Restaurants lose waiters' time on the walk between kitchen and tables. They need a self-driving indoor delivery robot that brings several orders in one trip. It must show which plates belong to whom, let the guest confirm, and return alone. It works among chairs, bags and guests, on hard floors that are sometimes wet, and drinks get spilled on it.

Anyone must be able to stop it, whatever the software does. Staff must be able to push it away when it is switched off, and to change its battery on site.

The sites already have docks. Each has two contacts, one above the other, 22 mm apart and centred 122 mm above the floor, which supply 29.2 V and 5 A. Two infrared beacons sit 84 mm up, 31 mm apart. Infrared markers are on the ceilings, and orders come by Wi-Fi.

| Need | Target or limit |
|---|---|
| Volume | 300 a year |
| Payload | four levels, 15 kg each |
| Room on each level | a 360 x 280 mm serving tray, 160 mm clear above it |
| Height of levels | 320 to 1,100 mm |
| Outside | at most 420 wide, 680 long, 1,300 mm high |
| Turning | on the spot, within an 800 mm circle |
| Own mass | target 40 kg, limit 50 kg |
| Speed, any load | at least 0.8 m/s on the level |
| Stopping distance | at most 0.7 m |
| Floors, fully loaded | 5 degree ramps; 8 mm floor strips, also from standstill |
| Working day | 15 h on one charge, moving a third of the time |
| Dock contacts | dead when off the dock |
| Battery change | 15 minutes, hand tools |
| Cost | 2,500 euros to build; 40,000 euros of tooling in all |

# The design

**What the brief asks of the machine**

I work the loads with 44 kg of robot, by estimate, and 60 kg of food: 104 kg, or 1,020 N. On a 5 degree ramp with 2% rolling resistance that takes 109 N. Starting there at 0.25 m/s2 adds 26 N. For a hand on the head I take 50 N.

**1. Turning among chairs: drive wheels in the middle**

Two driven wheels on the centre line steer by their difference in speed, and four castors carry the corners. The farthest point is the head's rear corner, 343 mm back and 105 mm out, so the robot turns within a 717 mm circle. With the driven wheels 180 mm further forward, and castors only at the rear, that corner would sweep 1,067 mm.

**2. Torque without room for a gearbox**

The tyres' inner faces are 254 mm apart and the battery is 145 mm wide. That leaves 54 mm a side, which the suspension needs, so an inline gearmotor has no place. I buy 173 mm hub servos.

- Steady climb: 109 / 2 x 0.0865 = 4.7 N m a wheel. With the starting ramp it is 5.8 N m, against 6 rated and 18 peak.
- Speed: 160 rpm gives 1.45 m/s.
- Parking on the ramp: 3.8 N m a wheel, against a 5 N m spring-applied brake.
- Reaction: a flat on the 17 mm axle bears on a clamp cap. At 18 N m the flat's edge, 4.8 mm off the axle's centre, pushes with about 3.7 kN. Four M5 screws at 3.5 N m clamp with about 14 kN.

**3. Grip on uneven floors, without a swaying tower**

Sprung castors would let a tall load lean. I keep the castors rigid and spring the drive wheels by 12 mm each way. Two springs of 55 N and 42 N of wheel and carrier press each tyre down with 152 N, whatever the payload. The castors take the other 716 N. Even on two of them that is 358 N each, against a rating of 50 kg.

The tyre runs 48 mm outside its guides. Plain bushes 57 mm long with a friction of 0.2 would hold back 2 x 0.2 x 48 / 57 = 34% of its load. Each carrier therefore runs on two ground 12 mm guides in long ball bushes.

The fixed tyre load limits the ramps, so the controller sets them by mass and slope: 1 m/s and 1.2 m/s2 at most, 0.85 m/s and 0.75 m/s2 above 30 kg of payload, 0.3 m/s and 0.25 m/s2 on slopes.

**4. Seeing chair legs, bags and table edges**

A scanner on the head would miss chair legs. I put it in a 50 mm slot in the base, open to the front and both sides, where it sees about 262 degrees. Of two 3D cameras above it, one looks 15 degrees up for table edges, the other 30 degrees down for feet and steps. An infrared camera looks up from the head at the ceiling markers.

**5. A body within the tooling budget**

A moulded shell 540 mm long would, I expect, use up the 40,000 euros. The base is therefore folded 1.21 mm steel, welded and powder coated, on a 3.04 mm steel floor plate. Most of the budget goes on one mould, for the head, and one press die, for the trays. The head earns its mould because its Wi-Fi aerial sits inside, and a steel box would screen it.

**6. Four levels that can be reached**

The base's deck is the first level, at 361 mm. Three trays follow, their floors at about 560, 771 and 963 mm.

A single rear mast would leave the sides open, but would carry 3 x 147 N x 0.255 m = 112 N m before any shock. Two side frames hold each tray at both edges, so 31.75 x 19.05 x 1.2 mm steel tube is enough. The rear corner is too tight to bend, so a milled knee joins upright and arch.

The trays are 1.52 mm aluminium, 335 x 490 mm with a 19 mm rim. Each lies on two supports, 30 mm wide and 4 mm thick. The top tray is the worst case: its middle lies over the front support, which takes about the whole 147 N, and up to 24% more when a serving tray stands at the front edge. Counted alone, that support sees 147 x 335 / 8 = 6.2 N m. In 2.66 mm sheet that would be about 174 MPa, close to the alloy's yield. In 4 mm, with the 24% added, it is 1.24 x 174 x (2.66 / 4)² = 95 MPa.

**7. Spills above the electronics**

The deck lies on a 2.4 mm foam gasket. Steel washers of 1.6 mm at its eight bolts set the squeeze to a third and carry the frame. Its front edge turns down over the shell. The service hatch lies flush on its own gasket under ten screws.

**8. Energy, docking and stopping**

The 29.2 V dock suits eight lithium iron phosphate cells: 25.6 V x 25 Ah = 640 Wh. The electronics take about 29 W. Brake coils and traction add about 41 W while it moves, a third of the time, which makes a mean of about 43 W. At rest, the scanner and the 3D cameras sleep and save 6 W, so the mean is about 39 W.

Copper strips meet the dock from an acetal insulator. Strips and charge jack each feed through a diode.

The power button and the controller's output lie in series. If one opens, the driver ramps down within 1.2 s and the brakes set. A hardware timer drops the motor and brake relays after 1.5 s. The two stop buttons don't wait for it: they lie in the feed of the relays' coils, so either drops both relays at once. One is at the rear, only 180 mm up, so the other is on the head, at 1.1 m. With the robot off, holding the green call button lifts the brakes.

**Making it at 300 a year**

- Plates, walls, guards and brackets: laser cut and bent, with inner radii of one thickness, except at the rolled front corners, and notches beside the bends.
- Carriers and end blocks: milled 6061, with reamed bores for bushes and guides.
- Frame: sawn or bent tube, welded, then coated.
- Trays: pressed in one stroke, so all three are alike.
- Head: ABS with 1 degree of draft. Its base is flat aluminium.
- Foam: die cut, self-adhesive.
- Bought: wheels, castors, guides, bushes, battery, driver, computer, sensors, screen, switches and fasteners.

**Leads that move, and leads that must stay hidden**

Each motor lead leaves through its hollow axle, loops inside the wheel guard and passes a split grommet and a tie. Head power, data, brake release and stop lead rise inside the rear post through 20 x 12 mm slots, which let them pass with their plugs on.

**Order of assembly**

1. Floor plate: nuts, castors, wheel guards, dock box.
2. Guides, then each wheel clamped in its carrier; springs and upper blocks.
3. Mudguards, driver, posts, upper plate, boards, computer.
4. Welded shell with its sensors and switches, lowered on and screwed from below.
5. Battery and cover slid in from the front; door closed.
6. Gasket and washers; deck and frame bolted down; hatch.
7. Head, then the trays from the top down.

For a battery change, the lead is unplugged through the hatch. Four door screws and four from below then free pack and cover, and the shell stays on.

**Check against the brief**

- Volume: met by the choice of processes.
- Guests and orders: not shown yet. The touch screen, Wi-Fi, scanner and ceiling camera are drawn; the software that names each level's guest, takes the confirmation and drives home has to be proven on them.
- Payload: to be tested, first on the top tray's front support.
- Room: met. The least clear height is 180 mm, and 169 mm at the very sides, under the supports' ears. The head covers the rear 85 mm of the top tray, which leaves about 400 mm of length.
- Level heights: met, 361 to 963 mm.
- Outside: met, 375 x 615 x 1,139 mm, and 409 mm wide with the castors swung outward.
- Turning: met, 717 mm.
- Mass: about 44.3 kg by estimate. The limit is met as drawn, the 40 kg target missed; ballast, spring drives and any larger pack must keep within the 5.7 kg left. Will the buyer take up to 50 kg? Lighter, it tips sooner.
- Speed: met, 0.85 m/s fully loaded.
- Stopping: met on paper, to be tested, also on wet floors. From 1 m/s the set ramp takes 1² / (2 x 1.2) = 0.42 m, which leaves 0.28 s for the sensors to react. Above 30 kg it takes 0.85² / (2 x 0.75) = 0.48 m, which leaves 0.26 s. The scanner's turn takes 0.1 s; 1.2 m/s would leave only 0.08 s.
- Ramps: met on a dry floor. Starting fully loaded asks a friction of 68 / 152 = 0.45, so a wet ramp is missed. Standing across the slope is to be tested.
- Strips: to be tested at 0.5 m/s. From standstill missed: two front castors need about 320 N to climb 8 mm, and at a friction of 0.5 the tyres give 152 N. More tyre load would come off the castors that keep the robot upright. Driven seats with stronger springs must add it with the payload, and their room under the boards is still to be found. At 280 N a tyre and 50 kg of robot the castors keep 519 N: ramps ask 68 x 110 / 104 / 280 = 0.26 and strips 320 x 519 / 716 = 232 N of 280.
- Working day: not shown. 640 / (43 - 4) = 16.4 h is 9% to spare on an estimate, but leaves out the converters' losses and the charge left when they shut down at 23.6 V, and the spring drives draw too. These must be added up and a full day run; if it falls short, the pack must grow. With scanner and 3D cameras always awake it would be 640 / 43 = 14.9 h.
- Dock: positions met; dead contacts by the diodes, leakage to be tested.
- Spills: gaskets under deck and hatch, to be tested.
- Stop and pushing by hand: provided, to be tested. If the driver itself ignores the power button or the controller, the robot runs on for 1.5 s, up to 1.5 x 1.45 = 2.2 m, before the brakes set. Either stop button therefore drops both relays at once. Empty, the brakes then slow it by 2 x 5 / 0.0865 / 44 = 2.6 m/s2, over twice the driver's ramp and past the 1.4 m/s2 that lifts its castors; how far it pitches must be worked out with the ballast, and whether it tips forward is to be tested. For an obstacle, 2.2 m is far over the 0.7 m allowed: the controller needs its own contact in the coils' feed, opened as soon as the wheels fail to slow. The green call button must be held while pushing.
- Battery change: to be timed.
- Cost: not costed. Folded steel, one mould, one die and bought drives serve it.

One more trade-off: the springs unload the castors of the empty robot. Of 432 N x 148 mm = 64 N m sideways they take 45, so about 17 N at the head rocks it onto its suspension stops. They must slacken at rest on the level, for 47 N; ballast for the 50 N hand has to be worked out. Driving empty, it still rocks at 17 N, so tipping must be tested there too.

Next steps, none yet in the model that follows; 1 and 2 hold up its release:

1. Work out and draw the driven spring seats, the ballast and the controller's contact in the coils' feed.
2. Test trays under load, stop buttons, tipping, braking, strips, wet grip, the software and a full working day.
3. Settle mass and cost.

design.py (build123d, millimetres) builds the pieces and their assembly, and ends with product, the parts list, where each made piece names the folder of its shop programs. Its other words: bodies: what moves as one, the first standing still; joins: how the copies of a body hold; joints: a tree, each at 0 in the pose drawn; holds_by: the pair that keeps a setting, or hand, or load; stops: copies that meet at the end of a range; rolls: how it runs on the floor; springs: their two ends; cables: drawn only; order: each copy with the way it comes from, and how far; show: about six seconds of the product at work; along: threaded on before the wire is fixed; carries: the load of its use; yearly: how many are made in a year; spec: the ratings, loads, sizes and flows of such a product; drives: what moves each axis; tools: tool points with their payload. Part 1 of 3:

FILE: design.py
"""Restaurant delivery robot: x to its right, y forward, z up, origin on the floor between the drive wheels."""
import math

from build123d import *


# Sheet gauges; a bend has an inner radius of one thickness, unless it is rolled
THIN, THICK, PLATE = 1.21, 1.9, 3.04
CLEAR = {3: 3.4, 4: 4.5, 5: 5.5, 6: 6.6}  # clearance holes, ISO 273
COARSE = {3: 3.6, 4: 4.8, 5: 5.8}  # its coarse series, where a hole meets a bent or welded piece
LEAD_IN = 0.5

# Castors
CASTOR_X, CASTOR_Y, CASTOR_H, CASTOR_TRAIL = 148, 202, 102, 25
CASTOR_D, CASTOR_W, CASTOR_AXLE = 63, 25, 6
CROWN_D, CROWN_DROP, CROWN_SKIRT, FORK_W, FORK_TAIL, FORK_T = 56, 10, 22, 38, 24, 2.5
CASTOR_PLATE, CASTOR_PITCH, RACE_D, KING_PIN = (84, 62), (72, 50), 46, 10

# Shell; its heights count from the skirt, its lower edge
WIDTH, LENGTH, SHELL_H = 375, 540, 254
SKIRT = CASTOR_H + PLATE
SLOT_BACK, SLOT_LOW, SLOT_HIGH, CHIN_R = 22, 105, 155, 28
RETURN, LIP, FOOT, LEDGE, REAR_LEDGE, FRONT_LEDGE, TAB_W = 12, 8, 24, 26, 32, 16, 26  # flanges
DECK_GAP, BUTT, RELIEF = 1.6, 0.2, (1.5, 2 * THIN + 0.6)  # the walls end under the deck's gasket; a gap between ledges; the notch beside a bend
SKIRT_SCREW_X, SKIRT_SCREW_Y, CHIN_SCREW = 172, (-135, 135), (96, 255)
DOORWAY, DOOR, DOOR_UP, DOOR_PITCH = (158, 92), (190, 98), 51.5, (176, 70)  # the battery slides out through the lower front
INNER_W, CHIN_W, WALL_H = WIDTH - 2 * THIN, WIDTH - 2 * (CHIN_R + RETURN), SHELL_H - DECK_GAP

# Rear face: across, and up from the skirt
PANEL, PANEL_UP, PANEL_PITCH, SEAM = (200, 88), 196, (190, 78), 0.5
VENT_D, VENT_PITCH, VENT_GRID, VENT_UP = 3, 5, (37, 5), -25
STOP_AT, CUP_D, CUP_DEPTH, CUP_R = (-83, 75), 60, 37, 4
STOP_HEAD, STOP_RISE, STOP_BARREL, STOP_TRAVEL, STOP_DEEP = (30, 11), 25, 22, 4, 44
METER_AT, METER, METER_BODY = (0, 91), (65, 42), (61, 38, 20)
JACK_AT, JACK_FLANGE, JACK_BARREL, JACK_DEEP = (78, 81), 14, 12, 16
SWITCH_AT, SWITCH_HEAD, SWITCH_BARREL, BUTTON_DEEP = (114, 81), 26, 22, 30
DOCK_W, DOCK_DROP, DOCK_L = 126, 40, 100
STRIP_UP, STRIP_PITCH, STRIP, SURROUND = 17, 22, (85, 8.5), (90, 13)
STRIP_T, STRIP_BOW, STRIP_CROWN = 10, 400, 7
SENSOR_PITCH, SENSOR_UP, SENSOR_HEAD, SENSOR_BARREL, SENSOR_DEEP = 31, -21, 22, 18, 20
INSULATOR, SURROUND_H, STRIP_SUNK, STRIP_SCREWS, INSULATOR_STUDS = (114, 42, 8), 2, 4, 40, 100
STRIP_PLAY, STRIP_THREAD, STUD_ROOM, TERMINAL_T, TERMINAL_L = 0.2, 6.4, (7, 1.5), 0.8, 18
SPACER_D, SPACER_HOLE, SPACER_L = 7, 7.2, INSULATOR[2] + SURROUND_H - STRIP_SUNK  # lug, spacer and strip are clamped metal to metal
SEAT, SEAT_WINDOW, SEAT_WINDOW_UP = (242, 106), (184, 46), -14
BAFFLE, BAFFLE_UP, BAFFLE_PITCH, BAFFLE_GAP = (238, 72), -17, (228, 44), 6
SPEAKER_X, SPEAKER_W, SPEAKER_PITCH, SPEAKER_CUT, SPEAKER_DEEP, SPEAKER_T = 62, 52, 42, 46, 32, 1.5
FAN_W, FAN_T, FAN_PITCH, FAN_CUT = 50, 10, 40, 47.2
FAN_CELL, SEAL_CELLS, SEAL_WEB, SEAL_T = 54, (200, 52), 10, 6  # foam, which the speaker plate squeezes by a third
DOCK_FLANGE, DOCK_SCREW_Y = 18, (20, 44)

# Hub wheels
TYRE_D, TYRE_W, TYRE_ROUND, RIM_D, WHEEL_X = 173, 50, 7, 142, 152
AXLE_Z = TYRE_D / 2
AXLE_D, AXLE_FLAT, AXLE_BORE, AXLE_SHOULDER = 17, 7, 8, 22
HUB_WALL, HUB_DISH, HUB_BEARING, HUB_BEARING_Z = 4, 2.5, (35, 10), (-23.5, 8.5)  # ball bearings 6003
MAGNET_D, MAGNET_T, MAGNETS, AIR_GAP, STACK_W, YOKE_D, SLOTS, TOOTH_W = 130, 3, 30, 0.6, 20, 86, 27, 6
DRUM_BORE, BACK_IRON_D, MAGNET_W = 132, 138, STACK_W + 2
BRAKE_D, BRAKE_BORE, ARMATURE_T, BRAKE_GAP, LINING = 71, 45, 2.3, 0.2, (84, 60, 2)

# Suspension
GUIDE_X, GUIDE_PITCH, GUIDE_D, GUIDE_L, GUIDE_PLAY, TRAVEL = 104, 84, 12, 160, 0.02, 12
BUSH_D, BUSH_L, BUSH_SPAN, BUSH_GROOVE = 21, 57, 46, (20, 1.3)  # long linear ball bush LM12L
CARRIER, SADDLE = (32, 116, BUSH_L), (52, 30)
CLAMP_GAP, CAP, CAP_PITCH, CAP_THREAD, CAP_ROD_HOLE = 0.5, (31.75, 112, 9.525), (16, 30), 12, 13.5
BLOCK, BLOCK_PITCH = (24, 108, 12), 36
COLLAR_D, COLLAR_T, COLLAR_HOLE, JACK_SCREW_L, GUIDE_THREAD = 18, 1.6, 20, 30, 32  # washer ISO 7093; its screw draws the upper block down the springs' last 25
BUMPER_D, BUMPER_H, SLEEVE_D, SLEEVE_BORE, SLEEVE_FLANGE = 18, 6, 19, 12.5, (27, 3)
SPRING_D, SPRING_WIRE, SPRING_COILS, SPRING_FREE = 25, 2, 9, 82  # 1.5 N/mm, 55 N as fitted
CARRIER_Z = AXLE_Z - AXLE_FLAT + CLAMP_GAP
CARRIER_TOP = CARRIER_Z + CARRIER[2]
CAP_Z = AXLE_Z - AXLE_FLAT - CAP[2]
GUIDE_Z = CAP_Z - TRAVEL - BUMPER_H - BLOCK[2]
UPPER_Z = GUIDE_Z + GUIDE_L
SPRING_ROOM = UPPER_Z - BLOCK[2] - CARRIER_TOP
SLEEVE_L = (SPRING_ROOM - BUMPER_H - TRAVEL) / 2
SPRING_Z, SPRING_FITTED = CARRIER_TOP + SLEEVE_FLANGE[1], SPRING_ROOM - 2 * SLEEVE_FLANGE[1]
AXLE_END = GUIDE_X - CARRIER[0] / 2 - 2

# Wheel guards
GUARD_OUT, GUARD_L = 186, 184
GUARD_IN, GUARD_FLANGE, GUARD_SCREW_X, GUARD_SLOT = 46, 20, (95, 165), (122, 164)
GUARD_Z = GUIDE_Z - THICK
GUARD_H = CASTOR_H - GUARD_Z
GUARD_SCREW_Y = GUARD_L / 2 + 12
MUDGUARD_X, MUDGUARD_H, MUDGUARD_FOOT, MUDGUARD_SCREW, AXLE_NOTCH = (123, 178), 86, (34, 35), (140, 119), (30, 9)

# Chassis
FLOOR_W, FLOOR_Y, FLOOR_R, WHEEL_WELL, DOCK_NOTCH = 364, (-267, 265), 23, (84, 178), (118, -230)
LIGHTENING, INLET, INLET_AT = ((104, 30, 114), (136, 130, 214)), (60, 6), (97, -185)
MOTOR_LEAD_AT, MOTOR_GROMMET, LEAD_NOTCH_X, LEAD_NOTCH_Y = (60, -68), (12, 8), 50, (-56, 10)
TIE, TIE_HEAD, TIE_BUNDLE = (1, 2.5), (3.6, 5, 4.7), 7.4
POST_AT, POST_AF, POST_THREAD = (110, 122), 12.7, 12
POST_H = UPPER_Z - SKIRT
UPPER_W, UPPER_Y, UPPER_NOTCH, UPPER_ARM = 296, (-155, 134), (168, -4), 124
UPPER_WINDOWS = ((-92, -30, -138, -88), (-80, -30, -74, -26), (46, 92, -134, -64))  # air rises to the boards here
BATTERY, BATTERY_Y, BATTERY_LUG, BATTERY_LUG_AT = (145, 270, 80), 87, (22, 12, 6), (-45, -79)
PAD, COVER_LEG, COVER_FOOT, COVER_LIP, COVER_PITCH, COVER_PLAY = (120, 30, 4), 76, 18, 20, 52, 1.5
PAD_Y, PAD_R, PAD_T = 110, 6, 6  # a foam strip by each leg; the cover's screws are through their nuts before they squeeze the two by a third, with 220 N
COVER_SCREW_Y = BATTERY[1] / 2 + COVER_PLAY + THIN + 11
DRIVER, DRIVER_Y, DRIVER_PITCH, DRIVER_BASE = (150, 97, 31), -168, (140, 60), 3
DRIVER_PLUG_X, DRIVER_PLUG_Z, MOTOR_PLUG_X = (44, -18, -44), 24, 52

# Boards and computer; plugs count from the middle of their board
BOARD_T, BOARD_R, BOARD_HOLE, STANDOFF_H = 1.6, 3, 3.2, 10
BOARD_Z = UPPER_Z + STANDOFF_H
POWER_BOARD, POWER_AT, POWER_PITCH = (130, 140), (-78, -80), (118, 64)
POWER_PLUGS = {"battery": (-34, 60), "driver": (-34, -60), "dock": (-6, -60), "stop": (11, -60), "switch": (27, -60), "jack": (43, -60),
               "meter": (58, -46), "fan": (58, -34), "head": (58, -20), "control": (58, 22), "computer": (58, 44), "halt": (-1, 22), "brakes": (-6, 38), "release": (2, 58), "head stop": (30, 58)}
CONTROL_BOARD, CONTROL_AT, CONTROL_PITCH = (84, 100), (76, -98), (74, 90)
CONTROL_PLUGS = {"power": (-24, -22), "driver": (-20, -40), "sensors": (8, -40), "computer": (24, -22)}
COMPUTER, COMPUTER_AT, COMPUTER_PITCH = (110, 100, 42), (76, -60), (75, 60)
BRIDGE, BRIDGE_FOOT, BRIDGE_PITCH = (104, 90, 40), 16, (124, 60)
COMPUTER_Z = UPPER_Z + THICK + BRIDGE[2]
SOCKET_UP = 30  # the computer's sockets above its underside

# Lidar and 3D cameras
LIDAR_Y, LIDAR_D, LIDAR_BASE_H, LIDAR_H, LIDAR_PITCH, LIDAR_LEAD_Y, LIDAR_GROMMET = 185, 74, 22, 41, 40, 122, (20, 10)
# The ramp of a stop takes up to 0.48 m. The left camera looks up: it sees a table's edge until 0.45 m and the top tray's height until 0.7 m.
# The right one looks down: it sees feet, bags and the edge of a step from 0.19 m on, over more than the robot's width
CAMERA, CAMERA_PITCH, CAMERA_X = (90, 25, 25), 45, 62
CAMERA_TILT, CAMERA_Y, CAMERA_UP = 15, 249, 42
FLOOR_CAMERA_TILT, FLOOR_CAMERA_Y, FLOOR_CAMERA_UP = -30, 195, 73
MOUNT_W, MOUNT_FOOT, MOUNT_STUDS = 70, 36, (44, -26)
EYE, EYE_UP, PANE, PANE_T = (96, 36), 207, (116, 52), 2

# Deck
DECK_INSET, HATCH, HATCH_R, HATCH_Y = 0.5, (180, 250), 6, 15
DECK_SCREW = (146, -247)
HATCH_PITCH, HATCH_T, GASKET_T = (82, 78), THIN, 1  # white screws all round squeeze the gasket by 30% as the hatch comes flush
DECK_T, RIB_L, RIB_W, RIB_H, HATCH_LAP = THICK, 316, 26, 16, 16
DRIP_H, DRIP_GAP = 12, 0.5
DECK_SEAL_T, DECK_SEAL_R, DECK_SEAL_PAD = 2.4, 2, 10  # foam, which the deck squeezes by a third
DECK_SEAL_INSET, DECK_SEAL_BANDS, DECK_SEAL_NECK = 1.5, (24, 12), 6.5  # its edges, from the shell's faces
DECK_RING = (12, 6.4)  # a washer ISO 7089 at each bolt, so that the frame stands on steel and the foam keeps its squeeze
WALL_TOP, DECK_Z = SKIRT + WALL_H, SKIRT + SHELL_H
DECK_TOP = DECK_Z + DECK_T

# Upper frame: steel tube 1 1/4 x 3/4 inch
TUBE_D, TUBE_W, TUBE_R, MAST_W = 31.75, 19.05, 2, 41.275
TUBE_T = 1.2
FRAME_REAR, FRAME_TOP, CORNER_R = -265, 1033, 5
ARCH_START, ARCH_BENDS = -124, ((150, 51), (950, 24))  # centre-line radius and angle
BOLT_Y, FRAME_BUSH_D, FRAME_BUSH_SINK = (-200, -10, 155), 12.7, (9, 5.2)
CROSSBAR_TOP = 981
SPIGOT_L, SPIGOT_GAP, RELIEF_R, WELD_GAP = 12, 0.3, 3.25, 0.1
MAST_SCREWS, DUCT, DUCT_BORE, DUCT_GRIP = 30, (20, 12), 8, (5, 4)  # the slot passes a plug of 13 x 8 beside the other lead
DUCT_WINDOW = (32, 14)  # inside the post, the leads hang clear of the crossbar's lower wall
WELD_VENT_D, WELD_VENT_AT = 4, (-250, 944)  # in the inner face of each upright
RIVET_HOLE, RIVET_HEAD = 6, 0.8  # blind rivet nut M4
FRAME_X = (WIDTH - TUBE_W) / 2
SPAN, POST_NOTCH = WIDTH - 2 * TUBE_W, MAST_W + 6
CORNER = TUBE_D + CORNER_R
SPIGOT_INSET = TUBE_T + SPIGOT_GAP
SPIGOT_SIDES = (CORNER_R + SPIGOT_INSET, CORNER - SPIGOT_INSET)
SPIGOT_RELIEFS = [p for side in SPIGOT_SIDES for p in ((RELIEF_R, side), (-side, -RELIEF_R))]
UPRIGHT_Y, MAST_Y = FRAME_REAR + TUBE_D / 2, FRAME_REAR + TUBE_W / 2
UPRIGHT_L, MAST_L = FRAME_TOP - CORNER - DECK_TOP, CROSSBAR_TOP - TUBE_D - DECK_TOP
ARCH_LEAN = 90 - sum(angle for _, angle in ARCH_BENDS)

# Trays
TRAY, TRAY_T, TRAY_CORNER, TRAY_ROUND, TRAY_Z = (335, 490, 19), 1.52, 12, 3.1, (558, 769, 961)
SUPPORT_Y, EAR_DROP = -240, 15
SUPPORT_T, SUPPORT_EDGE, SUPPORT_W, EAR_W, EAR_H, TRAY_STUDS = 4, 5.2, 30, 13, 21, (260, 15)
SUPPORT_PLAY = 0.4  # at each ear, for coat and scatter; the screws draw the ears out
SUPPORT_L = SPAN - 2 * (RIVET_HEAD + SUPPORT_PLAY)

# Head; its places count from the top of the crossbar, over the post
HEAD_W, HEAD_L, HEAD_H, HEAD_REAR, SCREEN_LEAN, HEAD_LEAN = 210, 183, 113, -87.5, 27.5, 20
HEAD_ROUND, HEAD_FOOT_R, HEAD_RIM, HEAD_RECESS = 6, 1.5, 3, 1.5
GLASS, GLASS_R, GLASS_UP = (200, 107, 1.8), 6, 61
TURRET_Y, TURRET_D, TURRET_H = 13, 70, 45
CALL_X, CALL_HEAD, CALL_CAP, CALL_BARREL, CALL_TRAVEL = 69, 24, 19, 19, 1
HEAD_WALL, SCREEN_WALL, CHEEK_WALL, DRAFT = 3, 3.5, 2.2, 1
GLASS_SUNK, LCD, LCD_WINDOW = 1.5, (165, 97, 6), (166, 98)  # 7 inch panel
HEAD_BASE_T, HEAD_BOSS, HEAD_BOSS_AT, HEAD_BOLT_X = 2.66, 8, (92, (-74, 85)), 60
TURRET_WALL, TURRET_BORE, TURRET_FLANGE, TURRET_SUNK, TURRET_PCD, SKYLIGHT_D = 3, 51.5, 6, 1, 58, 66
SKY_CAMERA, SKY_CAMERA_PITCH, SKY_CAMERA_HOLE = (36, 22), 26, 10
SCREEN_BOARD, SCREEN_BOARD_Y, SCREEN_BOARD_PITCH, AERIAL, AERIAL_UP = (100, 60), 44, (90, 50), (70, 16, 1), 70
SKYLIGHT_SEAT = SKYLIGHT_D + 0.4
HEAD_Z = CROSSBAR_TOP

# Standard parts: head diameter, head height and key; shank, body and height of clinch nuts
BUTTON_HEAD = {3: (5.7, 1.65, 2), 4: (7.6, 2.2, 2.5), 5: (9.5, 2.75, 3), 6: (10.5, 3.3, 4)}  # ISO 7380
CAP_HEAD = {5: (8.5, 5, 4)}  # ISO 4762
FLAT_HEAD = (6.72, 1.86, 2)  # ISO 10642 M3
CLINCH = {3: (4.2, 6.3, 1.5), 4: (5.4, 7.9, 2), 5: (6.4, 8.7, 2), 6: (8.7, 11, 4)}
STANDOFF_D, INSERT_D, INSERT_L, STUD_FLANGE, PANEL_PLAY = 4.2, 4, 6, 5.5, 0.3
GROMMET_RIM, GROMMET_FLANGE, GROMMET_LIP = 2, 1.5, 1

ON = (Align.CENTER, Align.CENTER, Align.MIN)
UNDER = (Align.CENTER, Align.CENTER, Align.MAX)
SIDES = (1, -1)  # right, left


def sin(degrees):
    return math.sin(math.radians(degrees))


def cos(degrees):
    return math.cos(math.radians(degrees))


def tan(degrees):
    return math.tan(math.radians(degrees))


def corners(pitch, middle=(0, 0)):
    """The four points of a rectangular hole pattern."""
    return [(middle[0] + i * pitch[0] / 2, middle[1] + j * pitch[1] / 2) for i in SIDES for j in SIDES]


def pair(x, y=0):
    """A point and its mirror image."""
    return [(x, y), (-x, y)]


def holes(d, points):
    """Round holes in the sketch being drawn."""
    with Locations(*points):
        Circle(d / 2, mode=Mode.SUBTRACT)


def between(x0, x1, y0, y1, radius=0, mode=Mode.ADD):
    """A rectangle by its edges, in the sketch being drawn."""
    with Locations(((x0 + x1) / 2, (y0 + y1) / 2)):
        if radius:
            RectangleRounded(abs(x1 - x0), abs(y1 - y0), radius, mode=mode)
        else:
            Rectangle(abs(x1 - x0), abs(y1 - y0), mode=mode)


def folded(points, t, inner=None):
    """The section of a bent sheet: one face runs through the points, and the thickness lies to their left."""
    inner = inner or t
    line = [Vector(p) for p in points]
    left = [Vector(a.Y - b.Y, b.X - a.X).normalized() for a, b in zip(line, line[1:])]
    back = [p + (m + n) * t / (1 + m.dot(n)) for p, m, n in zip(line, left[:1] + left, left + left[-1:])]
    section = Face(Wire.make_polygon(line + back[::-1]))
    for p, q, m, n in zip(line[1:], back[1:], left, left[1:]):
        for corner, radius in zip((p, q) if m.cross(n).Z > 0 else (q, p), (inner + t, inner)):
            section = section.fillet_2d(radius, [section.vertices().sort_by_distance(corner)[0]])
    return section


def tube_section(w, h):
    with BuildSketch() as section:
        RectangleRounded(w, h, TUBE_R)
        RectangleRounded(w - 2 * TUBE_T, h - 2 * TUBE_T, TUBE_R - TUBE_T, mode=Mode.SUBTRACT)
    return section.sketch


def ring(outer, inner, z0, z1, mode=Mode.ADD):
    """A ring or disc about z, in the part being built."""
    with Locations((0, 0, z0)):
        blank = Solid.make_cylinder(outer / 2, z1 - z0)
        add(blank - Solid.make_cylinder(inner / 2, z1 - z0) if inner else blank, mode=mode)


def arch_points():
    """Start, middle and end of each bend of the arch's centre line, as (y, z)."""
    y, z, heading, bends = ARCH_START, FRAME_TOP - TUBE_D / 2, 0, []
    for radius, angle in ARCH_BENDS:
        bends.append([(y + radius * (sin(heading + a) - sin(heading)), z + radius * (cos(heading + a) - cos(heading))) for a in (0, angle / 2, angle)])
        (y, z), heading = bends[-1][-1], heading + angle
    return bends


def arch_y(z):
    """Where the arch's centre line passes a height."""
    heading = 0
    for (radius, angle), (start, _, end) in zip(ARCH_BENDS, arch_points()):
        if z >= end[1]:
            return start[0] + radius * (math.sqrt(1 - (cos(heading) + (z - start[1]) / radius) ** 2) - sin(heading))
        heading += angle
    return end[0] + (end[1] - z) * tan(ARCH_LEAN)


# Hole patterns that two pieces share
CASTORS = [(i * CASTOR_X, j * CASTOR_Y) for j in SIDES for i in SIDES]
CASTOR_HOLES = [p for castor in CASTORS for p in corners(CASTOR_PITCH[::-1], castor)]
GUARD_HOLES = [p for x in GUARD_SCREW_X for p in corners((2 * x, 2 * GUARD_SCREW_Y))]
DOCK_HOLES = [p for y in DOCK_SCREW_Y for p in pair(DOCK_W / 2 + 11, y - LENGTH / 2)]
SKIRT_HOLES = [p for y in SKIRT_SCREW_Y for p in pair(SKIRT_SCREW_X, y)] + pair(*CHIN_SCREW)
POST_HOLES = corners((2 * POST_AT[0], 2 * POST_AT[1]))
COVER_HOLES = corners((COVER_PITCH, 2 * COVER_SCREW_Y), (0, BATTERY_Y))
DRIVER_HOLES = corners(DRIVER_PITCH, (0, DRIVER_Y))
GUIDES = [(0, j * GUIDE_PITCH / 2) for j in SIDES]
BLOCK_HOLES = [(0, j * BLOCK_PITCH / 2) for j in SIDES]
POWER_HOLES = [(i * POWER_PITCH[0] / 2, j * POWER_PITCH[1]) for i in SIDES for j in (-1, 0, 1)]
BOARD_HOLES = [(POWER_AT[0] + x, POWER_AT[1] + y) for x, y in POWER_HOLES] + corners(CONTROL_PITCH, CONTROL_AT)
STRIPS = [(0, j * STRIP_PITCH / 2) for j in SIDES]
BOLT_HOLES = [p for y in BOLT_Y for p in pair(FRAME_X, y)]
DECK_HOLES = BOLT_HOLES + pair(*DECK_SCREW)
HATCH_HOLES = [(i * HATCH_PITCH[0], j * HATCH_PITCH[1]) for i in (-1, 0, 1) for j in (-1.5, -0.5, 0.5, 1.5) if i or abs(j) > 1]
MUDGUARD_HOLES = corners((2 * MUDGUARD_SCREW[0], 2 * MUDGUARD_SCREW[1]))
EAR_Z = [z - EAR_DROP for z in TRAY_Z]
TRAY_STUD_HOLES = pair(TRAY_STUDS[0] / 2, SUPPORT_Y + TRAY_STUDS[1])
HEAD_HOLES = pair(HEAD_BOLT_X)
BOSSES = [p for y in HEAD_BOSS_AT[1] for p in pair(HEAD_BOSS_AT[0], y)]
TURRET_HOLES = [(TURRET_PCD / 2 * cos(a), TURRET_PCD / 2 * sin(a)) for a in (90, 210, 330)]
SPEAKER_HOLES = [p for at in pair(SPEAKER_X) for p in corners((SPEAKER_PITCH, SPEAKER_PITCH), at)]
FAN_HOLES = corners((FAN_PITCH, FAN_PITCH))
MOUNT_HOLES = pair(MOUNT_STUDS[0] / 2, MOUNT_STUDS[1])
SCREEN_FACE = Plane((0, HEAD_REAR + GLASS_UP * sin(SCREEN_LEAN), GLASS_UP * cos(SCREEN_LEAN)), (1, 0, 0), (0, -cos(SCREEN_LEAN), sin(SCREEN_LEAN)))
CAMERA_FACES = [Plane((0, -high * tan(tilt), high), (-1, 0, 0), (0, cos(tilt), sin(tilt))) for tilt, high in ((CAMERA_TILT, CAMERA_UP), (FLOOR_CAMERA_TILT, FLOOR_CAMERA_UP))]


# ---------------------------------------------------------------- Chassis

def make_floor_plate():
    with BuildPart() as plate:
        with BuildSketch() as outline:
            between(-FLOOR_W / 2, FLOOR_W / 2, *FLOOR_Y)
            for side in SIDES:
                between(side * WHEEL_WELL[0], side * FLOOR_W, -WHEEL_WELL[1] / 2, WHEEL_WELL[1] / 2, mode=Mode.SUBTRACT)
                between(side * LEAD_NOTCH_X, side * FLOOR_W, *LEAD_NOTCH_Y, mode=Mode.SUBTRACT)  # the motor's lead rises with its wheel
            between(-DOCK_NOTCH[0] / 2, DOCK_NOTCH[0] / 2, -LENGTH, DOCK_NOTCH[1], mode=Mode.SUBTRACT)
            fillet(outline.vertices().filter_by(lambda corner: corner.Y < FLOOR_Y[1] - 1), 4)
            fillet(outline.vertices().group_by(Axis.Y)[-1], FLOOR_R)
            for wide, *ends in LIGHTENING:
                between(-wide / 2, wide / 2, *ends, 12, mode=Mode.SUBTRACT)
            with Locations(*pair(*INLET_AT)), GridLocations(2 * INLET[1], 0, 2, 1):  # cooling air comes in beside the driver
                SlotOverall(*INLET, rotation=90, mode=Mode.SUBTRACT)
            holes(CLINCH[6][0], CASTOR_HOLES)
            holes(CLINCH[5][0], GUARD_HOLES)
            holes(CLEAR[5], POST_HOLES)
            holes(CLINCH[4][0], DOCK_HOLES)
            holes(COARSE[4], SKIRT_HOLES + COVER_HOLES)
            holes(3, DRIVER_HOLES)
            holes(4, MUDGUARD_HOLES)
            holes(MOTOR_GROMMET[0], pair(*MOTOR_LEAD_AT))
            for x, y in pair(*MOTOR_LEAD_AT):  # the lead is laid in sideways, its plug on
                between(x - MOTOR_GROMMET[1] / 2, x + MOTOR_GROMMET[1] / 2, y, LEAD_NOTCH_Y[1] - 10, mode=Mode.SUBTRACT)
        extrude(amount=PLATE)
    return plate.part


def make_wheel_guard():
    """A cradle for the guides, with the outer wall folded round the wheel; origin under the guides."""
    half, inner, outer = GUARD_L / 2, GUARD_IN - GUIDE_X, GUARD_OUT - GUIDE_X
    root, wing = outer - 2 * THICK - 1, half + GUARD_FLANGE
    with BuildPart() as guard:
        cradle = folded([(-wing, GUARD_H - THICK), (-half, GUARD_H - THICK), (-half, 0), (half, 0), (half, GUARD_H - THICK), (wing, GUARD_H - THICK)], THICK)
        extrude(Plane.YZ.offset(inner) * cradle, amount=root - inner, dir=(1, 0, 0))
        corner = folded([(root - 1, -half), (outer, -half), (outer, half)], THICK)
        extrude(Plane.XY.offset(2 * THICK + 1) * corner, amount=GUARD_H - 4 * THICK - 2, dir=(0, 0, 1))
        with BuildSketch(Plane.YZ.offset(outer - THICK)):
            between(2 * THICK + 1 - half, half, 0, GUARD_H + 2)
        extrude(amount=THICK)
        with BuildSketch(Plane.XZ.offset(-half)):
            between(root, outer - THICK - 0.3, 2 * THICK + 1, GUARD_H - 2 * THICK - 1)
        extrude(amount=THICK)
        with BuildSketch():
            between(GUARD_SLOT[0] - GUIDE_X, outer + 10, -GUARD_SLOT[1] / 2, GUARD_SLOT[1] / 2, 4)
            between(outer - THICK - 0.1, outer + 10, -half, half, mode=Mode.SUBTRACT)
            with Locations(*GUIDES):
                Circle(CLEAR[6] / 2)
            with Locations(*BLOCK_HOLES):
                Circle(CLEAR[5] / 2)
            with Locations(*[(x - GUIDE_X, y) for x, y in GUARD_HOLES if x > 0]):
                Circle(COARSE[5] / 2)
        extrude(amount=GUARD_H, mode=Mode.SUBTRACT)
    return guard.part


def make_mudguard():
    """Hoods the tyre above the floor plate and walls it off from its guides; origin on the plate, in the robot's middle."""
    (inner, outer), half, toe = MUDGUARD_X, GUARD_L / 2, GUARD_L / 2 + MUDGUARD_FOOT[1]
    root = inner + 2 * THIN + 0.6
    with BuildPart() as hood:
        hat = folded([(toe, THIN), (half, THIN), (half, MUDGUARD_H), (-half, MUDGUARD_H), (-half, THIN), (-toe, THIN)], THIN)
        extrude(Plane.YZ.offset(root) * hat, amount=outer - root, dir=(1, 0, 0))
        extrude(Plane.XZ * folded([(root + 1, MUDGUARD_H), (inner, MUDGUARD_H), (inner, LEAD_IN)], THIN), amount=half - 2 * THIN - 0.6, both=True)
        with BuildSketch():  # the feet clear the guard's nuts and the shell's tabs
            for side in SIDES:
                between(inner + MUDGUARD_FOOT[0], outer, side * (half - THIN), side * toe)
        extrude(amount=2 * THIN + 0.6, mode=Mode.SUBTRACT)
        with Locations((inner, 0, 0)):
            Box(4 * THIN, *AXLE_NOTCH, align=ON, mode=Mode.SUBTRACT)
        with Locations(*[at for at in MUDGUARD_HOLES if at[0] > 0]):
            Hole(COARSE[4] / 2)
    return hood.part


def make_dock_box():
    """Covers the dock sensors from below; origin at its rear lower edge."""
    half, high, long = DOCK_W / 2, DOCK_DROP - PLATE, DOCK_L - THIN
    root = long - 2 * THIN - 0.6
    with BuildPart() as box:
        hat = folded([(-half - DOCK_FLANGE, high - THIN), (-half, high - THIN), (-half, 0), (half, 0), (half, high - THIN), (half + DOCK_FLANGE, high - THIN)], THIN)
        extrude(Plane.XZ * hat, amount=root, dir=(0, 1, 0))
        extrude(Plane.YZ * folded([(root - 1, 0), (long, 0), (long, high - 0.5)], THIN), amount=half - 2 * THIN - 0.6, both=True)
        with Locations((0, LENGTH / 2 - THIN)), Locations(*DOCK_HOLES, *DRIVER_HOLES[1::2]):  # its own screws, and room for the tips of the driver's
            Hole(COARSE[4] / 2)
    return box.part


def make_end_block():
    with BuildPart() as block:
        with BuildSketch():
            RectangleRounded(*BLOCK[:2], 3)
            holes(GUIDE_D, GUIDES)
            holes(5, BLOCK_HOLES)
        extrude(amount=BLOCK[2])
        chamfer(block.edges().filter_by(lambda e: e.is_closed and abs(e.radius - GUIDE_D / 2) < 0.01), LEAD_IN)
    return block.part


def make_wheel_carrier():
    """The axle's flat stands out of the underside, where the cap bears on it."""
    with BuildPart() as carrier:
        with BuildSketch():
            RectangleRounded(*CARRIER[:2], 3)
            holes(BUSH_D, GUIDES)
        extrude(amount=CARRIER[2])
        chamfer(carrier.edges().filter_by(lambda e: e.is_closed), LEAD_IN)
        with Locations((0, 0, CARRIER[2])):
            Box(CARRIER[0], *SADDLE, align=UNDER, mode=Mode.SUBTRACT)
        with Locations(Plane.YZ.offset(CARRIER[0] / 2)), Locations((0, AXLE_Z - CARRIER_Z)):
            CounterSinkHole(AXLE_D / 2, AXLE_D / 2 + LEAD_IN, counter_sink_angle=90)
        with Locations(*corners(CAP_PITCH)):
            Cylinder(2.5, CAP_THREAD, align=ON, mode=Mode.SUBTRACT)
            Cylinder(2.1, CAP_THREAD + 3, align=ON, mode=Mode.SUBTRACT)
    return carrier.part


def make_axle_cap():
    """Clamps the axle, closes the bushes' bores from below and meets the lower bumpers."""
    with BuildPart() as cap:
        with BuildSketch():
            Rectangle(*CAP[:2])
            holes(CLEAR[5], corners(CAP_PITCH))
            holes(CAP_ROD_HOLE, GUIDES)
        extrude(amount=CAP[2])
    return cap.part


def make_spring_guide():
    """One seats each end of a spring, and the two stop the carrier's rise; the lower one closes the bush's bore from above."""
    with BuildPart() as guide:
        Cylinder(SLEEVE_D / 2, SLEEVE_L, align=ON)
        chamfer(guide.edges().group_by(Axis.Z)[0], 2 * LEAD_IN)
        ring(SLEEVE_FLANGE[0], 0, SLEEVE_L - SLEEVE_FLANGE[1], SLEEVE_L)
        Hole(SLEEVE_BORE / 2)
    return guide.part


def make_spring():
    with BuildPart() as spring:
        ring(SPRING_D, SPRING_D - 2 * SPRING_WIRE, 0, SPRING_FITTED)
    return spring.part


def make_inner_post():
    with BuildPart() as post:
        with BuildSketch():
            RegularPolygon(POST_AF / 2, 6, major_radius=False)
        extrude(amount=POST_H)
        for d, depth in ((5, POST_THREAD), (4.2, POST_THREAD + 3)):
            ring(d, 0, 0, depth, Mode.SUBTRACT)
            ring(d, 0, POST_H - depth, POST_H, Mode.SUBTRACT)
    return post.part


def make_upper_plate():
    with BuildPart() as plate:
        with BuildSketch() as outline:
            between(-UPPER_W / 2, UPPER_W / 2, UPPER_Y[0], UPPER_NOTCH[1])
            for side in SIDES:
                between(side * UPPER_NOTCH[0] / 2, side * UPPER_ARM, UPPER_NOTCH[1], UPPER_Y[1])
            fillet(outline.vertices(), 6)
            for window in UPPER_WINDOWS:
                between(*window, 8, mode=Mode.SUBTRACT)
            holes(COLLAR_HOLE, corners((2 * GUIDE_X, GUIDE_PITCH)))  # the plate lifts off, and the springs stay captive
            holes(CLEAR[5], POST_HOLES + corners((2 * GUIDE_X, BLOCK_PITCH)))
            holes(STANDOFF_D, BOARD_HOLES)
            holes(CLINCH[4][0], corners(BRIDGE_PITCH, COMPUTER_AT))
        extrude(amount=THICK)
    return plate.part


def make_battery_cover():
    """Legs fore and aft, lips at the sides; screwed from below, it slides out through the door with the battery. Origin under the middle of the battery."""
    x, y, top = BATTERY[0] / 2 + COVER_PLAY + THIN, BATTERY[1] / 2 + COVER_PLAY + THIN, BATTERY[2] + PAD[2] + THIN
    with BuildPart() as cover:
        legs = folded([(y + COVER_FOOT, THIN), (y, THIN), (y, top), (-y, top), (-y, THIN), (-y - COVER_FOOT, THIN)], THIN)
        extrude(Plane.YZ * legs, amount=COVER_LEG / 2, both=True)
        lips = folded([(x, top - COVER_LIP), (x, top), (-x, top), (-x, top - COVER_LIP)], THIN)
        extrude(Plane.XZ * lips, amount=y - 8, both=True)
        with BuildSketch():
            with Locations(BATTERY_LUG_AT):
                RectangleRounded(BATTERY_LUG[0] + 6, BATTERY_LUG[1] + 6, 3)
            with Locations(*[(x, y - BATTERY_Y) for x, y in COVER_HOLES]):
                Circle(CLINCH[4][0] / 2)
        extrude(amount=top, mode=Mode.SUBTRACT)
    return cover.part


def make_battery_pad():
    with BuildPart() as pad:
        with BuildSketch():
            RectangleRounded(*PAD[:2], PAD_R)
        extrude(amount=PAD_T)
    return pad.part


def make_computer_bracket():
    x, top = BRIDGE[0] / 2, BRIDGE[2]
    with BuildPart() as bracket:
        hat = folded([(x + BRIDGE_FOOT, THIN), (x, THIN), (x, top), (-x, top), (-x, THIN), (-x - BRIDGE_FOOT, THIN)], THIN)
        extrude(Plane.XZ * hat, amount=BRIDGE[1] / 2, both=True)
        with Locations(*corners(BRIDGE_PITCH), *corners(COMPUTER_PITCH)):
            Hole(COARSE[4] / 2)
    return bracket.part


def bare_board(size, mounts):
    with BuildPart() as board:
        with BuildSketch():
            RectangleRounded(*size, BOARD_R)
            holes(BOARD_HOLE, mounts)
        extrude(amount=BOARD_T)
    return board.part


def make_power_board():
    return bare_board(POWER_BOARD, POWER_HOLES)


def make_control_board():
    return bare_board(CONTROL_BOARD, corners(CONTROL_PITCH))


# ---------------------------------------------------------------- Shell

def make_right_wall():
    """Drawn from outside: x forward, y up from the skirt, flanges toward -z."""
    rear, front = RETURN - LENGTH / 2, LENGTH / 2
    lip_end = front - CHIN_R - RETURN
    with BuildPart() as wall:
        channel = folded([(WALL_H, -LEDGE), (WALL_H, 0), (0, 0), (0, -FOOT)], THIN)
        extrude(Plane.YZ.offset(rear) * channel, amount=front - rear, dir=(1, 0, 0))
        with BuildSketch():  # lidar slot, and room for the corner under it
            between(SLOT_BACK, front, SLOT_LOW, SLOT_HIGH)
            between(lip_end + RELIEF[0], front, 0, SLOT_HIGH)
            between(lip_end, front, 0, RELIEF[1])
        extrude(amount=-FOOT, mode=Mode.SUBTRACT)
        fillet(wall.edges().sort_by_distance((front, SLOT_HIGH, -THIN / 2))[0], 2 * THIN)
        corner = folded([(front, -CHIN_R - RETURN), (front, 0), (lip_end + RELIEF[0], 0)], THIN, CHIN_R - THIN)
        extrude(Plane.XZ * corner, amount=SLOT_LOW, dir=(0, 1, 0))
        with BuildSketch(Plane.XZ):  # the foot is a lip, with a tab at each screw
            between(rear, lip_end, -FOOT, -LIP)
            for y in SKIRT_SCREW_Y:
                between(y - TAB_W / 2, y + TAB_W / 2, -FOOT, -LIP, mode=Mode.SUBTRACT)
            with Locations(*[(y, SKIRT_SCREW_X - WIDTH / 2) for y in SKIRT_SCREW_Y]):
                Circle(CLINCH[4][0] / 2)
        extrude(amount=-THIN, mode=Mode.SUBTRACT)
        with BuildSketch(Plane.XZ.offset(-WALL_H)):
            with Locations(*[(y, -TUBE_W / 2) for y in BOLT_Y]):
                Circle(CLINCH[5][0] / 2)
        extrude(amount=THIN, mode=Mode.SUBTRACT)
    return wall.part


def make_left_wall():
    return mirror(make_right_wall(), Plane.XY)


def make_rear_wall():
    """Drawn from outside: y up from the skirt, returns toward -z."""
    half, root = WIDTH / 2, 2 * THIN + 0.6
    with BuildPart() as wall:
        returns = folded([(half, -RETURN), (half, 0), (-half, 0), (-half, -RETURN)], THIN)
        extrude(Plane.XZ * returns, amount=WALL_H - root, dir=(0, 1, 0))
        with BuildSketch(Plane.XY.offset(-root)):
            for side in SIDES:
                between(side * half, side * (half - THIN), WALL_H - root, WALL_H)
        extrude(amount=root - RETURN)
        ledge = folded([(WALL_H, -REAR_LEDGE), (WALL_H, 0), (WALL_H - 2 * root, 0)], THIN)
        extrude(Plane.YZ * ledge, amount=half - root, both=True)
        with BuildSketch(Plane.XZ.offset(-WALL_H)):  # the ledge clears the side walls and the post's foot
            between(-POST_NOTCH / 2, POST_NOTCH / 2, -REAR_LEDGE, -LIP)
            for side in SIDES:
                between(side * (half - LEDGE - BUTT), side * (half - THIN - 0.1), -REAR_LEDGE, BUTT - RETURN)
            with Locations(*pair(DECK_SCREW[0], -LENGTH / 2 - DECK_SCREW[1])):
                Circle(CLINCH[4][0] / 2)
        extrude(amount=THIN, mode=Mode.SUBTRACT)
        with BuildSketch():  # the charging plate hangs below the skirt
            between(-DOCK_W / 2, DOCK_W / 2, -DOCK_DROP, 0)
        extrude(amount=-THIN)
        with BuildSketch():
            with Locations((0, PANEL_UP)):
                RectangleRounded(PANEL[0] + 2 * SEAM, PANEL[1] + 2 * SEAM, 1 + SEAM)
            with Locations(METER_AT):
                Rectangle(METER_BODY[0] + PANEL_PLAY, METER_BODY[1] + PANEL_PLAY)
            with Locations((0, STRIP_UP)), Locations(*STRIPS):
                SlotOverall(SURROUND[0] + SEAM, SURROUND[1] + SEAM)
            for at, d in ((STOP_AT, CUP_D), (JACK_AT, JACK_BARREL + PANEL_PLAY), (SWITCH_AT, SWITCH_BARREL + PANEL_PLAY)):
                with Locations(at):
                    Circle(d / 2)
            with Locations(*pair(SENSOR_PITCH / 2, SENSOR_UP)):
                Circle((SENSOR_BARREL + PANEL_PLAY) / 2)
        extrude(amount=-THIN, mode=Mode.SUBTRACT)
    return wall.part


def make_slot_floor():
    """The lower front, between the side walls' corners, and the floor of the lidar slot; origin in the middle of the skirt."""
    half, front = CHIN_W / 2, LENGTH / 2
    with BuildPart() as floor:
        section = folded([(front - FOOT, 0), (front, 0), (front, SLOT_LOW), (SLOT_BACK, SLOT_LOW)], THIN)
        extrude(Plane.YZ * section, amount=half, both=True)
        with BuildSketch(Plane.XY.offset(SLOT_LOW)) as top:
            between(-INNER_W / 2, INNER_W / 2, SLOT_BACK, front - THIN)
            fillet(top.vertices().group_by(Axis.Y)[-1], CHIN_R - THIN)
            between(-half - RELIEF[0], half + RELIEF[0], front - RELIEF[1], front, mode=Mode.SUBTRACT)
        extrude(amount=-THIN)
        with BuildSketch():  # the foot is a lip, with a tab at each screw
            between(-half, half, front - FOOT, front - LIP)
            with Locations(*pair(*CHIN_SCREW)):
                Rectangle(TAB_W, 2 * FOOT, mode=Mode.SUBTRACT)
                Circle(CLINCH[4][0] / 2)
        extrude(amount=THIN, mode=Mode.SUBTRACT)
        with BuildSketch(Plane.XY.offset(SLOT_LOW)):
            with Locations(*corners((LIDAR_PITCH, LIDAR_PITCH), (0, LIDAR_Y))):
                Circle(CLEAR[3] / 2)
            with Locations((0, LIDAR_LEAD_Y)):
                Circle(LIDAR_GROMMET[0] / 2)
        extrude(amount=-THIN, mode=Mode.SUBTRACT)
        with BuildSketch(Plane.XZ.offset(-front)):  # the battery's doorway is open below
            between(-DOORWAY[0] / 2, DOORWAY[0] / 2, -DOORWAY[1], DOORWAY[1], 4)
            with Locations(*corners(DOOR_PITCH, (0, DOOR_UP))):
                Circle(CLINCH[3][0] / 2)
        extrude(amount=FOOT, mode=Mode.SUBTRACT)
    return floor.part


def make_battery_door():
    with BuildPart() as door:
        with BuildSketch():
            RectangleRounded(*DOOR, 4)
            holes(COARSE[3], corners(DOOR_PITCH))
        extrude(amount=THIN)
    return door.part


def make_slot_roof():
    """The upper front with its ledge for the deck, and the roof and the back of the lidar slot; origin in the middle of the skirt."""
    front, ledge_end = LENGTH / 2, WIDTH / 2 - LEDGE - BUTT
    with BuildPart() as roof:
        section = folded([(SLOT_BACK, SLOT_LOW - THIN), (SLOT_BACK, SLOT_HIGH), (front, SLOT_HIGH), (front, WALL_H), (front - FRONT_LEDGE, WALL_H)], THIN)
        extrude(Plane.YZ * section, amount=INNER_W / 2, both=True)
        with BuildSketch(Plane.XZ.offset(-front)):
            for side in SIDES:  # the ledge ends at those of the side walls
                between(side * ledge_end, side * WIDTH / 2, WALL_H - RELIEF[1], WALL_H)
            with Locations(*pair(CAMERA_X, EYE_UP)):
                RectangleRounded(*EYE, 8)
        extrude(amount=FRONT_LEDGE, mode=Mode.SUBTRACT)
        with BuildSketch(Plane.XZ.offset(-front)):
            for side in SIDES:  # and the front runs on up under them
                between(side * (ledge_end + RELIEF[0]), side * (WIDTH / 2 - 2 * THIN - BUTT), WALL_H - RELIEF[1], WALL_H - THIN - BUTT)
        extrude(amount=THIN)
    return roof.part


def make_stop_cup():
    """Origin on the outside of its floor."""
    with BuildPart() as cup:
        Cylinder(CUP_D / 2 + THIN, CUP_DEPTH + THIN, align=ON)
        fillet(cup.edges().group_by(Axis.Z)[0], CUP_R + THIN)
        offset(amount=-THIN, openings=cup.faces().sort_by(Axis.Z)[-1])
        Hole((STOP_BARREL + PANEL_PLAY) / 2)
    return cup.part


def cells(size, middle=0):
    """A window for the fan and one for each speaker, in the sketch being drawn."""
    low, high = middle - size[1] / 2, middle + size[1] / 2
    between(-FAN_CELL / 2, FAN_CELL / 2, low, high, 2, Mode.SUBTRACT)
    for side in SIDES:
        between(side * (FAN_CELL / 2 + SEAL_WEB), side * size[0] / 2, low, high, 2, Mode.SUBTRACT)


def make_panel_seat():
    with BuildPart() as seat:
        with BuildSketch():
            RectangleRounded(*SEAT, 4)
            cells(SEAT_WINDOW, SEAT_WINDOW_UP)
            holes(CLINCH[3][0], corners(PANEL_PITCH))
            holes(STANDOFF_D, corners(BAFFLE_PITCH, (0, BAFFLE_UP)))
        extrude(amount=THICK)
    return seat.part


def make_vent_panel():
    with BuildPart() as panel:
        with BuildSketch():
            Rectangle(*PANEL)
            holes(COARSE[3], corners(PANEL_PITCH))
            with Locations((0, VENT_UP)), GridLocations(VENT_PITCH, VENT_PITCH, *VENT_GRID):
                Circle(VENT_D / 2, mode=Mode.SUBTRACT)
        extrude(amount=THIN)
    return panel.part


def make_vent_seal():
    """Ducts the fan and each speaker to its own part of the grille."""
    with BuildPart() as seal:
        with BuildSketch():
            RectangleRounded(SEAL_CELLS[0] + 2 * SEAL_WEB, SEAL_CELLS[1] + 2 * SEAL_WEB, 4)
            cells(SEAL_CELLS)
        extrude(amount=SEAL_T)
    return seal.part


def make_speaker_plate():
    with BuildPart() as plate:
        with BuildSketch():
            RectangleRounded(*BAFFLE, 4)
            holes(SPEAKER_CUT, pair(SPEAKER_X))
            holes(FAN_CUT, [(0, 0)])
            holes(CLEAR[3], corners(BAFFLE_PITCH) + SPEAKER_HOLES)
            holes(CLEAR[4], FAN_HOLES)
        extrude(amount=THICK)
    return plate.part


def make_insulator():
    """Its two surrounds stand through the rear wall; origin on its back."""
    top = INSULATOR[2] + SURROUND_H
    with BuildPart() as insulator:
        with BuildSketch():
            RectangleRounded(*INSULATOR[:2], 4)
        extrude(amount=INSULATOR[2])
        with BuildSketch(Plane.XY.offset(INSULATOR[2])):
            with Locations(*STRIPS):
                SlotOverall(*SURROUND)
        extrude(amount=SURROUND_H)
        with BuildSketch(Plane.XY.offset(top)):
            with Locations(*STRIPS):
                SlotOverall(STRIP[0] + STRIP_PLAY, STRIP[1] + STRIP_PLAY)
        extrude(amount=-STRIP_SUNK, mode=Mode.SUBTRACT)
        with Locations(*corners((STRIP_SCREWS, STRIP_PITCH))):
            Hole(SPACER_HOLE / 2)
        with Locations(*[(x, y, INSULATOR[2]) for x, y in pair(INSULATOR_STUDS / 2)]):
            CounterBoreHole(COARSE[4] / 2, STUD_ROOM[0] / 2, STUD_ROOM[1])  # room for the studs' flanges
    return insulator.part


def make_charging_strip():
    """Bowed along its length and crowned across it, so that it meets the dock a little askew too."""
    bow = Axis((0, 0, STRIP_T - STRIP_BOW), (0, 1, 0))
    with BuildPart() as strip:
        with BuildSketch(Plane(bow.position, (0, 1, 0), (cos(8), 0, sin(8)))):
            with Locations((0, STRIP_BOW - STRIP_CROWN)):
                Circle(STRIP_CROWN)
            between(-STRIP_CROWN, STRIP_CROWN, STRIP_BOW - 2 * STRIP_T, STRIP_BOW - STRIP_CROWN)
        revolve(axis=bow, revolution_arc=16)
        with BuildSketch():
            SlotOverall(*STRIP)
        extrude(amount=STRIP_T + 1, mode=Mode.INTERSECT)
        with Locations(*pair(STRIP_SCREWS / 2)):
            Cylinder(2, STRIP_THREAD, align=ON, mode=Mode.SUBTRACT)
            Cylinder(1.65, STRIP_THREAD + 1.2, align=ON, mode=Mode.SUBTRACT)
    return strip.part

def camera_mount(face, tilt):
    """Origin under its bend."""
    high = face.origin.Z + CAMERA[1] / 2
    with BuildPart() as mount:
        extrude(Plane.YZ * folded([(-MOUNT_FOOT, 0), (0, 0), (-high * tan(tilt), high)], THIN), amount=MOUNT_W / 2, both=True)
        with Locations(*MOUNT_HOLES):
            Cylinder(STUD_FLANGE / 2 + 0.5, THIN, align=ON, mode=Mode.SUBTRACT)
        with BuildSketch(face):
            with Locations(*pair(CAMERA_PITCH / 2)):
                Circle(CLEAR[3] / 2)
            Circle(7)  # the plug passes here
        extrude(amount=-THIN, mode=Mode.SUBTRACT)
    return mount.part


def make_camera_mount():
    return camera_mount(CAMERA_FACES[0], CAMERA_TILT)


def make_floor_camera_mount():
    return camera_mount(CAMERA_FACES[1], FLOOR_CAMERA_TILT)


def make_camera_window():
    with BuildPart() as pane:
        with BuildSketch():
            RectangleRounded(*PANE, 8)
        extrude(amount=PANE_T)
    return pane.part


def make_deck():
    """Its front edge is turned down over the shell: that sheds spills, and stiffens it on its gasket."""
    drip = LENGTH / 2 + DRIP_GAP
    with BuildPart() as deck:
        lip = folded([(drip - 2 * DECK_T, 0), (drip, 0), (drip, DECK_T - DRIP_H)], DECK_T)
        extrude(Plane.YZ * lip, amount=SPAN / 2, both=True)
        with BuildSketch():
            between(DECK_INSET - WIDTH / 2, WIDTH / 2 - DECK_INSET, DECK_INSET - LENGTH / 2, drip - DECK_T, 2)
            with Locations((0, HATCH_Y)):
                RectangleRounded(HATCH[0] + 2 * SEAM, HATCH[1] + 2 * SEAM, HATCH_R + SEAM, mode=Mode.SUBTRACT)
            with Locations((0, MAST_Y)):
                SlotOverall(*DUCT, mode=Mode.SUBTRACT)
            holes(COARSE[5], BOLT_HOLES)
            holes(COARSE[4], pair(*DECK_SCREW))
            holes(COARSE[3], pair(MAST_SCREWS / 2, MAST_Y))
        extrude(amount=DECK_T)
    return deck.part


def make_deck_gasket():
    """One ring on the ledges of all four walls; it closes round each bolt, and holds that bolt's steel ring."""
    x, y = WIDTH / 2, LENGTH / 2
    with BuildPart() as gasket:
        with BuildSketch(mode=Mode.PRIVATE) as opening:
            Rectangle(WIDTH - 2 * DECK_SEAL_BANDS[0], LENGTH - 2 * DECK_SEAL_BANDS[1])
            between(-POST_NOTCH / 2, POST_NOTCH / 2, DECK_SEAL_NECK - y, 0)
            for side in SIDES:
                between(side * (DECK_SCREW[0] - DECK_SEAL_PAD), side * x, -y, DECK_SCREW[1] + DECK_SEAL_PAD, mode=Mode.SUBTRACT)
            fillet(opening.vertices(), DECK_SEAL_R)
        with BuildSketch():
            RectangleRounded(WIDTH - 2 * DECK_SEAL_INSET, LENGTH - 2 * DECK_SEAL_INSET, DECK_SEAL_R)
            add(opening.sketch, mode=Mode.SUBTRACT)
            holes(DECK_RING[0], DECK_HOLES)
        extrude(amount=DECK_SEAL_T)
    return gasket.part


def make_hatch_seat():
    """A ledge for the hatch whose two ribs stiffen the deck; origin on its upper face."""
    y = HATCH[1] / 2 + RIB_W
    with BuildPart() as seat:
        extrude(Plane.YZ * folded([(y, -RIB_H), (y, 0), (-y, 0), (-y, -RIB_H)], THIN), amount=RIB_L / 2, both=True)
        with BuildSketch():
            RectangleRounded(HATCH[0] - 2 * HATCH_LAP, HATCH[1] - 2 * HATCH_LAP, 8)
            for side in SIDES:
                between(side * (HATCH[0] / 2 + HATCH_LAP), side * RIB_L, -HATCH[1] / 2, HATCH[1] / 2, 8)
            with Locations(*HATCH_HOLES):
                Circle(CLINCH[3][0] / 2)
        extrude(amount=-THIN, mode=Mode.SUBTRACT)
    return seat.part


def make_hatch():
    with BuildPart() as hatch:
        with BuildSketch():
            RectangleRounded(*HATCH, HATCH_R)
            holes(COARSE[3], HATCH_HOLES)
        extrude(amount=HATCH_T)
    return hatch.part


def make_hatch_gasket():
    """Covers the whole ledge, and closes round each screw."""
    with BuildPart() as gasket:
        with BuildSketch():
            RectangleRounded(HATCH[0] + SEAM, HATCH[1] + SEAM, HATCH_R)
            RectangleRounded(HATCH[0] - 2 * HATCH_LAP, HATCH[1] - 2 * HATCH_LAP, 8, mode=Mode.SUBTRACT)
            holes(CLEAR[3], HATCH_HOLES)
        extrude(amount=GASKET_T)
    return gasket.part


# ---------------------------------------------------------------- Upper frame and trays

def make_right_upright():
    with BuildPart() as upright:
        extrude(tube_section(TUBE_W, TUBE_D), amount=UPRIGHT_L)
        with BuildSketch(Plane.YZ):
            with Locations(*[(SUPPORT_Y - UPRIGHT_Y, z - DECK_TOP) for z in EAR_Z]):
                Circle(RIVET_HOLE / 2)
            with Locations((WELD_VENT_AT[0] - UPRIGHT_Y, WELD_VENT_AT[1] - DECK_TOP)):
                Circle(WELD_VENT_D / 2)
        extrude(amount=-TUBE_W, mode=Mode.SUBTRACT)
    return upright.part


def make_left_upright():
    return mirror(make_right_upright(), Plane.YZ)


def make_right_arch():
    """Drawn from the right: x forward, y up from the deck."""
    start = (FRAME_REAR + CORNER, FRAME_TOP - TUBE_D / 2 - DECK_TOP)
    bends = [[(y, z - DECK_TOP) for y, z in bend] for bend in arch_points()]
    with BuildPart() as arch:
        with BuildLine() as path:
            Line(start, bends[0][0])
            for bend in bends:
                ThreePointArc(*bend)
            Line(bends[-1][-1], (arch_y(DECK_TOP - TUBE_D), -TUBE_D))
        sweep(Plane(start, (0, 1, 0), (1, 0, 0)) * tube_section(TUBE_D, TUBE_W), path.wire())
        split(bisect_by=Plane.XZ, keep=Keep.BOTTOM)
        with BuildSketch():
            with Locations(*[(arch_y(z), z - DECK_TOP) for z in EAR_Z]):
                Circle(RIVET_HOLE / 2)
        extrude(amount=-TUBE_W, mode=Mode.SUBTRACT)
    return arch.part


def make_left_arch():
    return mirror(make_right_arch(), Plane.XY)


def make_frame_corner():
    """Too tight a turn for the tube: a knee with a spigot into each tube, origin at the centre of its curve."""
    with BuildPart() as knee:
        with BuildSketch(Plane.YZ):
            with Locations((CORNER_R + TUBE_D / 2, 0)):
                RectangleRounded(TUBE_D, TUBE_W, TUBE_R)
        revolve(axis=Axis.Z, revolution_arc=90)
        with BuildSketch():
            between(0, SPIGOT_L, *SPIGOT_SIDES)
            between(-SPIGOT_SIDES[0], -SPIGOT_SIDES[1], -SPIGOT_L, 0)
            with Locations(*SPIGOT_RELIEFS):  # the tube's end seats clear of the cutter's radius
                Circle(RELIEF_R, mode=Mode.SUBTRACT)
        extrude(amount=TUBE_W / 2 - SPIGOT_INSET, both=True)
    return knee.part


RAIL_START = FRAME_REAR + TUBE_D
RAIL_L = arch_y(DECK_TOP + TUBE_D / 2) - TUBE_D / 2 / cos(ARCH_LEAN) - RAIL_START


def make_foot_rail():
    """Along y from its square end; the other is mitred to the arch."""
    with BuildPart() as rail:
        extrude(Plane.XZ * tube_section(TUBE_W, TUBE_D), amount=-RAIL_L - TUBE_D)
        split(bisect_by=Plane((0, RAIL_L, 0), z_dir=(0, cos(ARCH_LEAN), sin(ARCH_LEAN))), keep=Keep.BOTTOM)
        with Locations(*[(0, y - RAIL_START) for y in BOLT_Y]):
            Hole(FRAME_BUSH_D / 2 + WELD_GAP)
    return rail.part


def make_frame_bush():
    """Keeps a bolt from crushing the rail or the crossbar."""
    with BuildPart() as bush:
        Cylinder(FRAME_BUSH_D / 2, TUBE_D, align=UNDER)
        CounterBoreHole(CLEAR[5] / 2, FRAME_BUSH_SINK[0] / 2, FRAME_BUSH_SINK[1])
    return bush.part


def make_crossbar():
    with BuildPart() as bar:
        extrude(Plane.YZ * tube_section(TUBE_W, TUBE_D), amount=SPAN / 2, both=True)
        for slot, way in ((DUCT, 1), (DUCT_WINDOW, -1)):
            with BuildSketch():
                SlotOverall(*slot)
            extrude(amount=way * TUBE_D, mode=Mode.SUBTRACT)
        with Locations(*HEAD_HOLES):
            Hole(FRAME_BUSH_D / 2 + WELD_GAP)
    return bar.part


def make_rear_post():
    with BuildPart() as post:
        extrude(tube_section(MAST_W, TUBE_W), amount=MAST_L)
    return post.part


def make_post_foot():
    with BuildPart() as foot:
        with BuildSketch():
            RectangleRounded(MAST_W - 2 * (TUBE_T + WELD_GAP), TUBE_W - 2 * (TUBE_T + WELD_GAP), 1)
            SlotOverall(*DUCT, mode=Mode.SUBTRACT)
            holes(3, pair(MAST_SCREWS / 2))
        extrude(amount=PLATE)
    return foot.part


def make_tray():
    with BuildPart() as tray:
        with BuildSketch():
            RectangleRounded(*TRAY[:2], TRAY_CORNER)
        extrude(amount=TRAY[2])
        fillet(tray.edges().group_by(Axis.Z)[0], TRAY_ROUND + TRAY_T)
        offset(amount=-TRAY_T, openings=tray.faces().sort_by(Axis.Z)[-1])
        with Locations(*TRAY_STUD_HOLES):
            Hole(2)  # flush clinch studs M4
    return tray.part
